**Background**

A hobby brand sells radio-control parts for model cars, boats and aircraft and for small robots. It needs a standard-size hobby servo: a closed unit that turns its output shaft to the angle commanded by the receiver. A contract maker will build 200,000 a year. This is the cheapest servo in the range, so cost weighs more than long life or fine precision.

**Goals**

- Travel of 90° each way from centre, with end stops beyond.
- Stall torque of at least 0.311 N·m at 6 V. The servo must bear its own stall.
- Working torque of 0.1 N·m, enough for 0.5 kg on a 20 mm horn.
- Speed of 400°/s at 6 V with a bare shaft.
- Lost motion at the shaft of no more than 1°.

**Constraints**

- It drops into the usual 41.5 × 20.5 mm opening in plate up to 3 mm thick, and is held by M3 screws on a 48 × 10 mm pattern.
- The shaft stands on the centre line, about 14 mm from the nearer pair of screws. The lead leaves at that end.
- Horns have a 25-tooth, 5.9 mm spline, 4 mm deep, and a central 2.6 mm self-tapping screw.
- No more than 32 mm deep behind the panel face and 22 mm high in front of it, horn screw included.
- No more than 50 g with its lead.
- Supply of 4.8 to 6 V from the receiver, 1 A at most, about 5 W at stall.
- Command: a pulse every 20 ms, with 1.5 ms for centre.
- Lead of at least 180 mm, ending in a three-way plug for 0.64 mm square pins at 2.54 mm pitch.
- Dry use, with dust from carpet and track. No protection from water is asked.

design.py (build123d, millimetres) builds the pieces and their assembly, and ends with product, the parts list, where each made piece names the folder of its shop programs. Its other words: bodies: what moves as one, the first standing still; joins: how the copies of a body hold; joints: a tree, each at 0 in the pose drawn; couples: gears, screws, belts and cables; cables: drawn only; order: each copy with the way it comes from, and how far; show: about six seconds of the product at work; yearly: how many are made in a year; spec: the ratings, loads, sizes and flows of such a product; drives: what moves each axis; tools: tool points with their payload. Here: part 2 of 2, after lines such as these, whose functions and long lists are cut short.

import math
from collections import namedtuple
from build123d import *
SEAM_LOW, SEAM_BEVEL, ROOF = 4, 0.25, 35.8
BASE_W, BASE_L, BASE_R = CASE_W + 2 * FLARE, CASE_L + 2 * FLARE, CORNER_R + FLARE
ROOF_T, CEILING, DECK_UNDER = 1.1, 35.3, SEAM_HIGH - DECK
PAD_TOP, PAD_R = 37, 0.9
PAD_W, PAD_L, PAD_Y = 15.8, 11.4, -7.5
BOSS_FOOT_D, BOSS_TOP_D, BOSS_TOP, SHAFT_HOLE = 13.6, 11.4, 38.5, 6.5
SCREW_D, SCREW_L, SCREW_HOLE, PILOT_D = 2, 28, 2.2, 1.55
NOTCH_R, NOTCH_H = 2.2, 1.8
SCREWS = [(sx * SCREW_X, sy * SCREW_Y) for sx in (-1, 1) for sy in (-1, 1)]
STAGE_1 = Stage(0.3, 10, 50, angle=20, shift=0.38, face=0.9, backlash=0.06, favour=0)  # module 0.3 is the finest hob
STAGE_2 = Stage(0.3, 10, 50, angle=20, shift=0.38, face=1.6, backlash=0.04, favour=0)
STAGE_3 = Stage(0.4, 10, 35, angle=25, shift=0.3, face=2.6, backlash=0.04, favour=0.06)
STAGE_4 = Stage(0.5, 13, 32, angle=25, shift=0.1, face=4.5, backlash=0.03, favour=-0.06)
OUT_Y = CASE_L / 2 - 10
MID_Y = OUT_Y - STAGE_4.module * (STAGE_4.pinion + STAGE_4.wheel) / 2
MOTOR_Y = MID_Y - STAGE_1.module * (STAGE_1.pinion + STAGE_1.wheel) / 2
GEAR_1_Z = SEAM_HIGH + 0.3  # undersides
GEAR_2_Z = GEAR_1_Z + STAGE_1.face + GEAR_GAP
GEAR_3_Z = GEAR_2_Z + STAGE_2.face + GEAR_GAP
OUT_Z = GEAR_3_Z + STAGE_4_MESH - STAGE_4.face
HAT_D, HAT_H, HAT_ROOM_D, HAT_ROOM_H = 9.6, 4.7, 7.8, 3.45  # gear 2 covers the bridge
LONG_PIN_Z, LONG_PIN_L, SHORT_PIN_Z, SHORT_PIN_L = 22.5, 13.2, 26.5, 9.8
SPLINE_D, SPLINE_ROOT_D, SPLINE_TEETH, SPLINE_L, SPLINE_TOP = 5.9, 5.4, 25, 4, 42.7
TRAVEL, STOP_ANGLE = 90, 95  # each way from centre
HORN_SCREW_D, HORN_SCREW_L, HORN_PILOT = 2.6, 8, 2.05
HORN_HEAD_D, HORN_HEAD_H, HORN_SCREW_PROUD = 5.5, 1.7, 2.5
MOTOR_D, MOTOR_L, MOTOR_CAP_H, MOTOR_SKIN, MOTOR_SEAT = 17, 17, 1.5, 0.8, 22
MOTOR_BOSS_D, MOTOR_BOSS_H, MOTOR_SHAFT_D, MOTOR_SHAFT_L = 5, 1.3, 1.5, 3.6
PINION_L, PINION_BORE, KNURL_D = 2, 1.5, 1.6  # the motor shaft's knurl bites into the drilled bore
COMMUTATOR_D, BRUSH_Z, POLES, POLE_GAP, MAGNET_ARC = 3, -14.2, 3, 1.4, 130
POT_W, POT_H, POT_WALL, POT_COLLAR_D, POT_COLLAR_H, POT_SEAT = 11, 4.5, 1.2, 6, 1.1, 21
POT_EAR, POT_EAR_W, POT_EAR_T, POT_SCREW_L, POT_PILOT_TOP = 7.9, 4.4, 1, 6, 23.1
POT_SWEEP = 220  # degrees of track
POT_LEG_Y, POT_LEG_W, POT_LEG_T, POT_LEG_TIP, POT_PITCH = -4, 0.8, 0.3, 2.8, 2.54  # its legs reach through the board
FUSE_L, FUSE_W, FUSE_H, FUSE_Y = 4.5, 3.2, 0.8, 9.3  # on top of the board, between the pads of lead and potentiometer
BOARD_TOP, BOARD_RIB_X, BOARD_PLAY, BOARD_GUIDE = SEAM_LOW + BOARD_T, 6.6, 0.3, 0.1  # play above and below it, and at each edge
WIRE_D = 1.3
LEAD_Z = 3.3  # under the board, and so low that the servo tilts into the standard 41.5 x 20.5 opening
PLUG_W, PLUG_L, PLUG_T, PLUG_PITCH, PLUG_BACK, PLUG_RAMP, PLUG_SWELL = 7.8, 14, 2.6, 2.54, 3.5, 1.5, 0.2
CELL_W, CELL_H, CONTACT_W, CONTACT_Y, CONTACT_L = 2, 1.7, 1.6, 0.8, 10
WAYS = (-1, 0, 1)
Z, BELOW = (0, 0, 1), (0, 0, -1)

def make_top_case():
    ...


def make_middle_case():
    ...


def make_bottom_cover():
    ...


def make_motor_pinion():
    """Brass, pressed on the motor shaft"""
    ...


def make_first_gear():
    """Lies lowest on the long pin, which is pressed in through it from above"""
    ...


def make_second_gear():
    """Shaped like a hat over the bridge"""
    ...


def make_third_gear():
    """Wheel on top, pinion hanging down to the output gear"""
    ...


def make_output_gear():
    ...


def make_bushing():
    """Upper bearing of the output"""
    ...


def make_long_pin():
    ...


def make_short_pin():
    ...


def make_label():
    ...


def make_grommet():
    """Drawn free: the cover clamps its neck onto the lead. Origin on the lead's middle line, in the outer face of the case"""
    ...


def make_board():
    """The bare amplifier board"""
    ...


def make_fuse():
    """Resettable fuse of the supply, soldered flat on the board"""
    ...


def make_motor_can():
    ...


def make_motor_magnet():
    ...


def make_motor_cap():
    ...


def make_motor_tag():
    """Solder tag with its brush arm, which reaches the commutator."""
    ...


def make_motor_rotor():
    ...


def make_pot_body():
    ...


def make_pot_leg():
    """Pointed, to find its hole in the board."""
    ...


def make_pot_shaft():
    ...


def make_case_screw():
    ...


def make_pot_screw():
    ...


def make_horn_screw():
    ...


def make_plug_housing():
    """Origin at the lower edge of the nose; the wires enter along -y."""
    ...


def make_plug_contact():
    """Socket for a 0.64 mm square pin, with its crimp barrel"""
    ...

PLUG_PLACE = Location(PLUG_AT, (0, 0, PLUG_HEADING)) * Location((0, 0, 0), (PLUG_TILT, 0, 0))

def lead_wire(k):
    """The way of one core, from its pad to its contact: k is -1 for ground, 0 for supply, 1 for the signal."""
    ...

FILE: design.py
if __name__ == "__main__":
    motor_place, pot_place = Location((0, MOTOR_Y, MOTOR_SEAT)), Location((0, OUT_Y, POT_SEAT))
    magnet, tag, leg, case_screw, contact = make_motor_magnet(), make_motor_tag(), make_pot_leg(), make_case_screw(), make_plug_contact()
    assembly = Compound(children=[
        Location() * make_middle_case(),  # Middle case-1
        Location() * make_top_case(),  # Top case-1
        Location() * make_bottom_cover(),  # Bottom cover-1
        *[Location((x, y, NOTCH_H), (180, 0, 0)) * case_screw for x, y in SCREWS],  # Case screw
        Location((0, PAD_Y, PAD_TOP)) * make_label(),  # Label-1
        motor_place * make_motor_can(),  # Motor can-1
        motor_place * make_motor_cap(),  # Motor cap-1
        *[motor_place * Rot(0, 0, turn) * magnet for turn in (90 - MAGNET_ARC / 2, 270 - MAGNET_ARC / 2)],  # Motor magnet
        *[motor_place * Rot(0, 0, turn) * tag for turn in (0, 180)],  # Motor tag
        motor_place * make_motor_rotor(),  # Motor rotor-1
        Location((0, MOTOR_Y, MOTOR_SEAT + MOTOR_SHAFT_L - PINION_L), (0, 0, 90)) * make_motor_pinion(),  # Motor pinion-1
        Location((0, MID_Y, LONG_PIN_Z)) * make_long_pin(),  # Long pin-1
        Location((0, MOTOR_Y, SHORT_PIN_Z)) * make_short_pin(),  # Short pin-1
        Location((0, MID_Y, GEAR_1_Z)) * make_first_gear(),  # First gear-1
        Location((0, MOTOR_Y, GEAR_2_Z)) * make_second_gear(),  # Second gear-1
        Location((0, MID_Y, GEAR_3_Z)) * make_third_gear(),  # Third gear-1
        Location((0, OUT_Y, OUT_Z)) * make_output_gear(),  # Output gear-1
        Location((0, OUT_Y, CEILING)) * make_bushing(),  # Bushing-1
        Location((0, OUT_Y, SPLINE_TOP + HORN_SCREW_PROUD), (0, 0, 40)) * make_horn_screw(),  # Horn screw-1
        pot_place * make_pot_body(),  # Potentiometer-1
        pot_place * make_pot_shaft(),  # Potentiometer shaft-1
        *[pot_place * Pos(k * POT_PITCH, POT_LEG_Y) * leg for k in WAYS],  # Potentiometer leg
        Location((0, OUT_Y - POT_EAR, POT_SEAT - POT_H), (180, 0, 0)) * make_pot_screw(),  # Potentiometer screw-1
        Location((0, 0, SEAM_LOW)) * make_board(),  # Board-1
        Location((0, FUSE_Y, BOARD_TOP)) * make_fuse(),  # Fuse-1
        Location((0, BASE_L / 2, LEAD_Z)) * make_grommet(),  # Grommet-1
        PLUG_PLACE * make_plug_housing(),  # Plug housing-1
        *[PLUG_PLACE * Pos(k * PLUG_PITCH, CONTACT_Y, PLUG_T / 2) * contact for k in WAYS],  # Plug contact
    ])

MOTOR = "brushed DC motor 17 x 17, 6 V 0.85 A at stall, 14500 rpm, 2.75 mNm, knurled shaft"
POT = f"servo potentiometer 5 kOhm linear over {POT_SWEEP} degrees, 11 mm, flatted shaft, long board legs"
PLUG = "servo plug, JR pattern, 3 crimp sockets at 2.54 mm, 3 A"
MOTOR_PARTS = ["Motor can-1", "Motor cap-1", "Motor magnet-1", "Motor magnet-2", "Motor tag-1", "Motor tag-2", "Motor rotor-1"]
POT_LEGS = [f"Potentiometer leg-{k}" for k in range(1, 4)]
POT_PARTS = ["Potentiometer-1", "Potentiometer shaft-1", *POT_LEGS]
CASE_SCREWS = [f"Case screw-{k}" for k in range(1, 5)]

product = {
    "name": "Standard RC servo",
    "yearly": 200000,
    "pieces": {
        "Top case": {"folder": "top_case", "material": "ABS", "finish": "#26262a plastic"},
        "Middle case": {"folder": "middle_case", "material": "ABS", "finish": "#26262a plastic"},
        "Bottom cover": {"folder": "bottom_cover", "material": "ABS", "finish": "#26262a plastic"},
        "Label": {"folder": "label", "material": "PET", "finish": "#e6e1d6 plastic"},
        "Motor pinion": {"folder": "motor_pinion", "material": "brass C360", "finish": "brass"},
        "First gear": {"folder": "first_gear", "material": "PA6", "finish": "#efece2 plastic"},
        "Second gear": {"folder": "second_gear", "material": "acetal (POM)", "finish": "white plastic"},
        "Third gear": {"folder": "third_gear", "material": "PA6-GF30", "finish": "#e4dfcf plastic"},
        "Output gear": {"folder": "output_gear", "material": "acetal (POM)", "finish": "white plastic"},
        "Bushing": {"folder": "bushing", "material": "PA6", "finish": "#efece2 plastic"},
        "Long pin": {"folder": "long_pin", "material": "bearing steel 100Cr6", "finish": "steel"},
        "Short pin": {"folder": "short_pin", "material": "bearing steel 100Cr6", "finish": "steel"},
        "Grommet": {"folder": "grommet", "material": "rubber NBR", "finish": "black rubber"},
        "Board": {"folder": "board", "material": "FR4", "finish": "green plastic"},
        "Fuse": {"bought": "resettable fuse, 1812 size, holds 1.1 A, trips at 2.2 A, 16 V, 0.21 ohm at most", "material": "FR4", "finish": "black plastic", "grams": 0.05},
        "Motor can": {"bought": MOTOR, "material": "steel", "finish": "zinc steel", "grams": 6.3},
        "Motor cap": {"bought": MOTOR, "material": "PA6", "finish": "#d8d2c0 plastic", "grams": 0.6},
        "Motor magnet": {"bought": MOTOR, "material": "ferrite", "finish": "dark grey plastic", "grams": 1.5},
        "Motor tag": {"bought": MOTOR, "material": "phosphor bronze", "finish": "brass", "grams": 0.028},
        "Motor rotor": {"bought": MOTOR, "material": "steel", "finish": "copper", "grams": 6.4},
        "Potentiometer": {"bought": POT, "material": "PBT-GF30", "finish": "black plastic", "grams": 1.4},
        "Potentiometer shaft": {"bought": POT, "material": "brass", "finish": "brass", "grams": 0.8},
        "Potentiometer leg": {"bought": POT, "material": "brass", "finish": "tin", "grams": 0.03},
        "Case screw": {"bought": f"TAPPING {SCREW_D}x{SCREW_L}", "finish": "zinc steel"},
        "Potentiometer screw": {"bought": f"TAPPING {SCREW_D}x{POT_SCREW_L}", "finish": "zinc steel"},
        "Horn screw": {"bought": "servo horn screw, self-tapping 2.6 x 8, wide cross-recess head", "material": "steel", "finish": "blackened steel", "grams": 0.5,
                       "threads": [{"male": True, "d": HORN_SCREW_D, "pitch": -0.9, "from": [0, 0, 0], "to": [0, 0, -HORN_SCREW_L]}]},
        "Plug housing": {"bought": PLUG, "material": "PA6", "finish": "#26262a plastic", "grams": 0.2},
        "Plug contact": {"bought": PLUG, "material": "phosphor bronze", "finish": "brass", "grams": 0.08},
    },
    "bodies": {
        "case": ["Middle case-1"],
        "output": ["Output gear-1", "Horn screw-1", "Potentiometer shaft-1"],
        "third gear": ["Third gear-1"],
        "second gear": ["Second gear-1"],
        "first gear": ["First gear-1"],
        "rotor": ["Motor rotor-1", "Motor pinion-1"],
    },
    # The pinion sits on a knurl, the potentiometer's flats between two sprung jaws, the motor's boss between crush ribs, pins and bushing in plain round seats. The glue lies in the motor's saddle.
    "joins": [
        ["Motor pinion-1", "Motor rotor-1", "press"],
        ["Potentiometer shaft-1", "Output gear-1", "clamp"],
        ["Long pin-1", "Middle case-1", "press"],
        ["Short pin-1", "Middle case-1", "press"],
        ["Bushing-1", "Top case-1", "press"],
        ["Motor can-1", "Middle case-1", "press"],
        ["Motor can-1", "Middle case-1", "glue"],
        ["Motor tag-1", "Board-1", "solder"],
        ["Motor tag-2", "Board-1", "solder"],
        *[[leg, "Board-1", "solder"] for leg in POT_LEGS],
        ["Fuse-1", "Board-1", "solder"],
        ["Label-1", "Top case-1", "glue"],
    ],
    # The output's range is the amplifier's; the nub meets its stops at STOP_ANGLE, beyond each end
    "joints": [
        {"name": "output", "type": "hinge", "on": "case", "moves": "output", "at": [0, OUT_Y, BOSS_TOP], "axis": Z, "range": [-TRAVEL, TRAVEL]},
        {"name": "third gear", "type": "hinge", "on": "case", "moves": "third gear", "at": [0, MID_Y, GEAR_3_Z], "axis": Z},
        {"name": "second gear", "type": "hinge", "on": "case", "moves": "second gear", "at": [0, MOTOR_Y, GEAR_2_Z + HAT_H], "axis": Z},
        {"name": "first gear", "type": "hinge", "on": "case", "moves": "first gear", "at": [0, MID_Y, GEAR_1_Z], "axis": Z},
        {"name": "rotor", "type": "hinge", "on": "case", "moves": "rotor", "at": [0, MOTOR_Y, MOTOR_SEAT], "axis": Z},
    ],
    "couples": [
        {"follows": "third gear", "drive": "output", "ratio": -STAGE_4.wheel / STAGE_4.pinion, "between": ["Third gear-1", "Output gear-1"]},
        {"follows": "second gear", "drive": "third gear", "ratio": -STAGE_3.wheel / STAGE_3.pinion, "between": ["Second gear-1", "Third gear-1"]},
        {"follows": "first gear", "drive": "second gear", "ratio": -STAGE_2.wheel / STAGE_2.pinion, "between": ["First gear-1", "Second gear-1"]},
        {"follows": "rotor", "drive": "first gear", "ratio": -STAGE_1.wheel / STAGE_1.pinion, "between": ["Motor pinion-1", "First gear-1"]},
    ],
    "drives": [{"joint": "output", "by": ["Motor can-1", "Motor rotor-1"], "rated": 0.1, "peak": 0.311, "speed": 400, "brake": False}],
    # The payload hangs 20 mm out on a horn; none is fitted, so its point lies on the axis
    "tools": [{"on": "Output gear-1", "at": [0, OUT_Y, SPLINE_TOP], "payload_kg": 0.5}],
    # Supply: 4.8 to 6 V, 1 A at most, from the receiver through the red and black cores to J1, then through the resettable fuse F1.
    # Logic: 3.3 V, 5 mA, from the regulator U2, for the controller U1, the gates of the bridge and the potentiometer.
    # Command: a pulse every 20 ms through the yellow core to J1 and U1. Without pulses the bridge is off; there is no brake or stop button.
    # Motor: 0.85 A at stall, from the H-bridge Q1 to Q4 (4 A) through its two tags, which are soldered into the board.
    # U1 shorts the tags until the shaft rests before it reverses the motor, and cuts the drive in a lasting stall.
    # Potentiometer: 0.7 mA; its three legs are soldered into the board at RV1, and the wiper goes to U1.
    "cables": [{"d": WIRE_D, "finish": colour, "through": lead_wire(k)} for k, colour in ((-1, "black plastic"), (0, "#b3222c plastic"), (1, "#d0a020 plastic"))],
    # Once the board is in, the potentiometer's legs and the lead, with plug and grommet on it, are soldered on its open underside;
    # the train is greased before the top case goes on. Solder, lead and grease have no step here
    "order": [
        {"put": ["Middle case-1"]},
        {"put": POT_PARTS, "from": BELOW, "travel": 32},
        {"put": ["Potentiometer screw-1"], "from": BELOW, "travel": 22},
        {"group": "motor and board", "steps": [
            {"put": MOTOR_PARTS},
            {"put": ["Motor pinion-1"], "from": Z, "travel": 5},
            {"put": ["Board-1"], "from": BELOW, "travel": 5},
            {"put": ["Fuse-1"], "from": Z, "travel": 5},  # in production it is already soldered on the board
        ]},
        {"put": ["@motor and board"], "from": BELOW, "travel": 26},
        {"put": ["Grommet-1"], "from": BELOW, "travel": 8},
        {"put": ["Plug housing-1", "Plug contact-1", "Plug contact-2", "Plug contact-3"], "from": Z, "travel": 20},
        {"put": ["First gear-1"], "path": [[0, 0, 0.3], [0, 0.6, 0], [0, 0, 10]]},
        {"put": ["Long pin-1", "Short pin-1"], "from": Z, "travel": 14},
        {"put": ["Second gear-1"], "from": Z, "travel": 12},
        {"put": ["Output gear-1"], "from": Z, "travel": 12},
        {"put": ["Third gear-1"], "from": Z, "travel": 18},
        {"group": "top case and bushing", "steps": [
            {"put": ["Top case-1"]},
            {"put": ["Bushing-1"], "from": BELOW, "travel": 14},
        ]},
        {"put": ["@top case and bushing"], "from": Z, "travel": 22},
        {"put": ["Bottom cover-1"], "from": BELOW, "travel": 8},
        {"put": CASE_SCREWS, "from": BELOW, "travel": 32},
        {"put": ["Label-1"], "from": Z, "travel": 10},
        {"put": ["Horn screw-1"], "from": Z, "travel": 10},
    ],
    "show": [
        {"move": {"output": TRAVEL}, "seconds": 1.2},
        {"move": {"output": -TRAVEL}, "seconds": 2},
        {"move": {"output": 30}, "seconds": 1.2},
        {"move": {"output": -30}, "seconds": 0.8},
        {"move": {"output": 0}, "seconds": 0.8},
    ],
    "spec": {
        "grams": 41,
        "volts": 6,
        "watts": 5,
        "loads": [{"joint": "output", "newton_metres": 0.355}],  # its own stall at 6 V, without the fuse's loss
    },
}
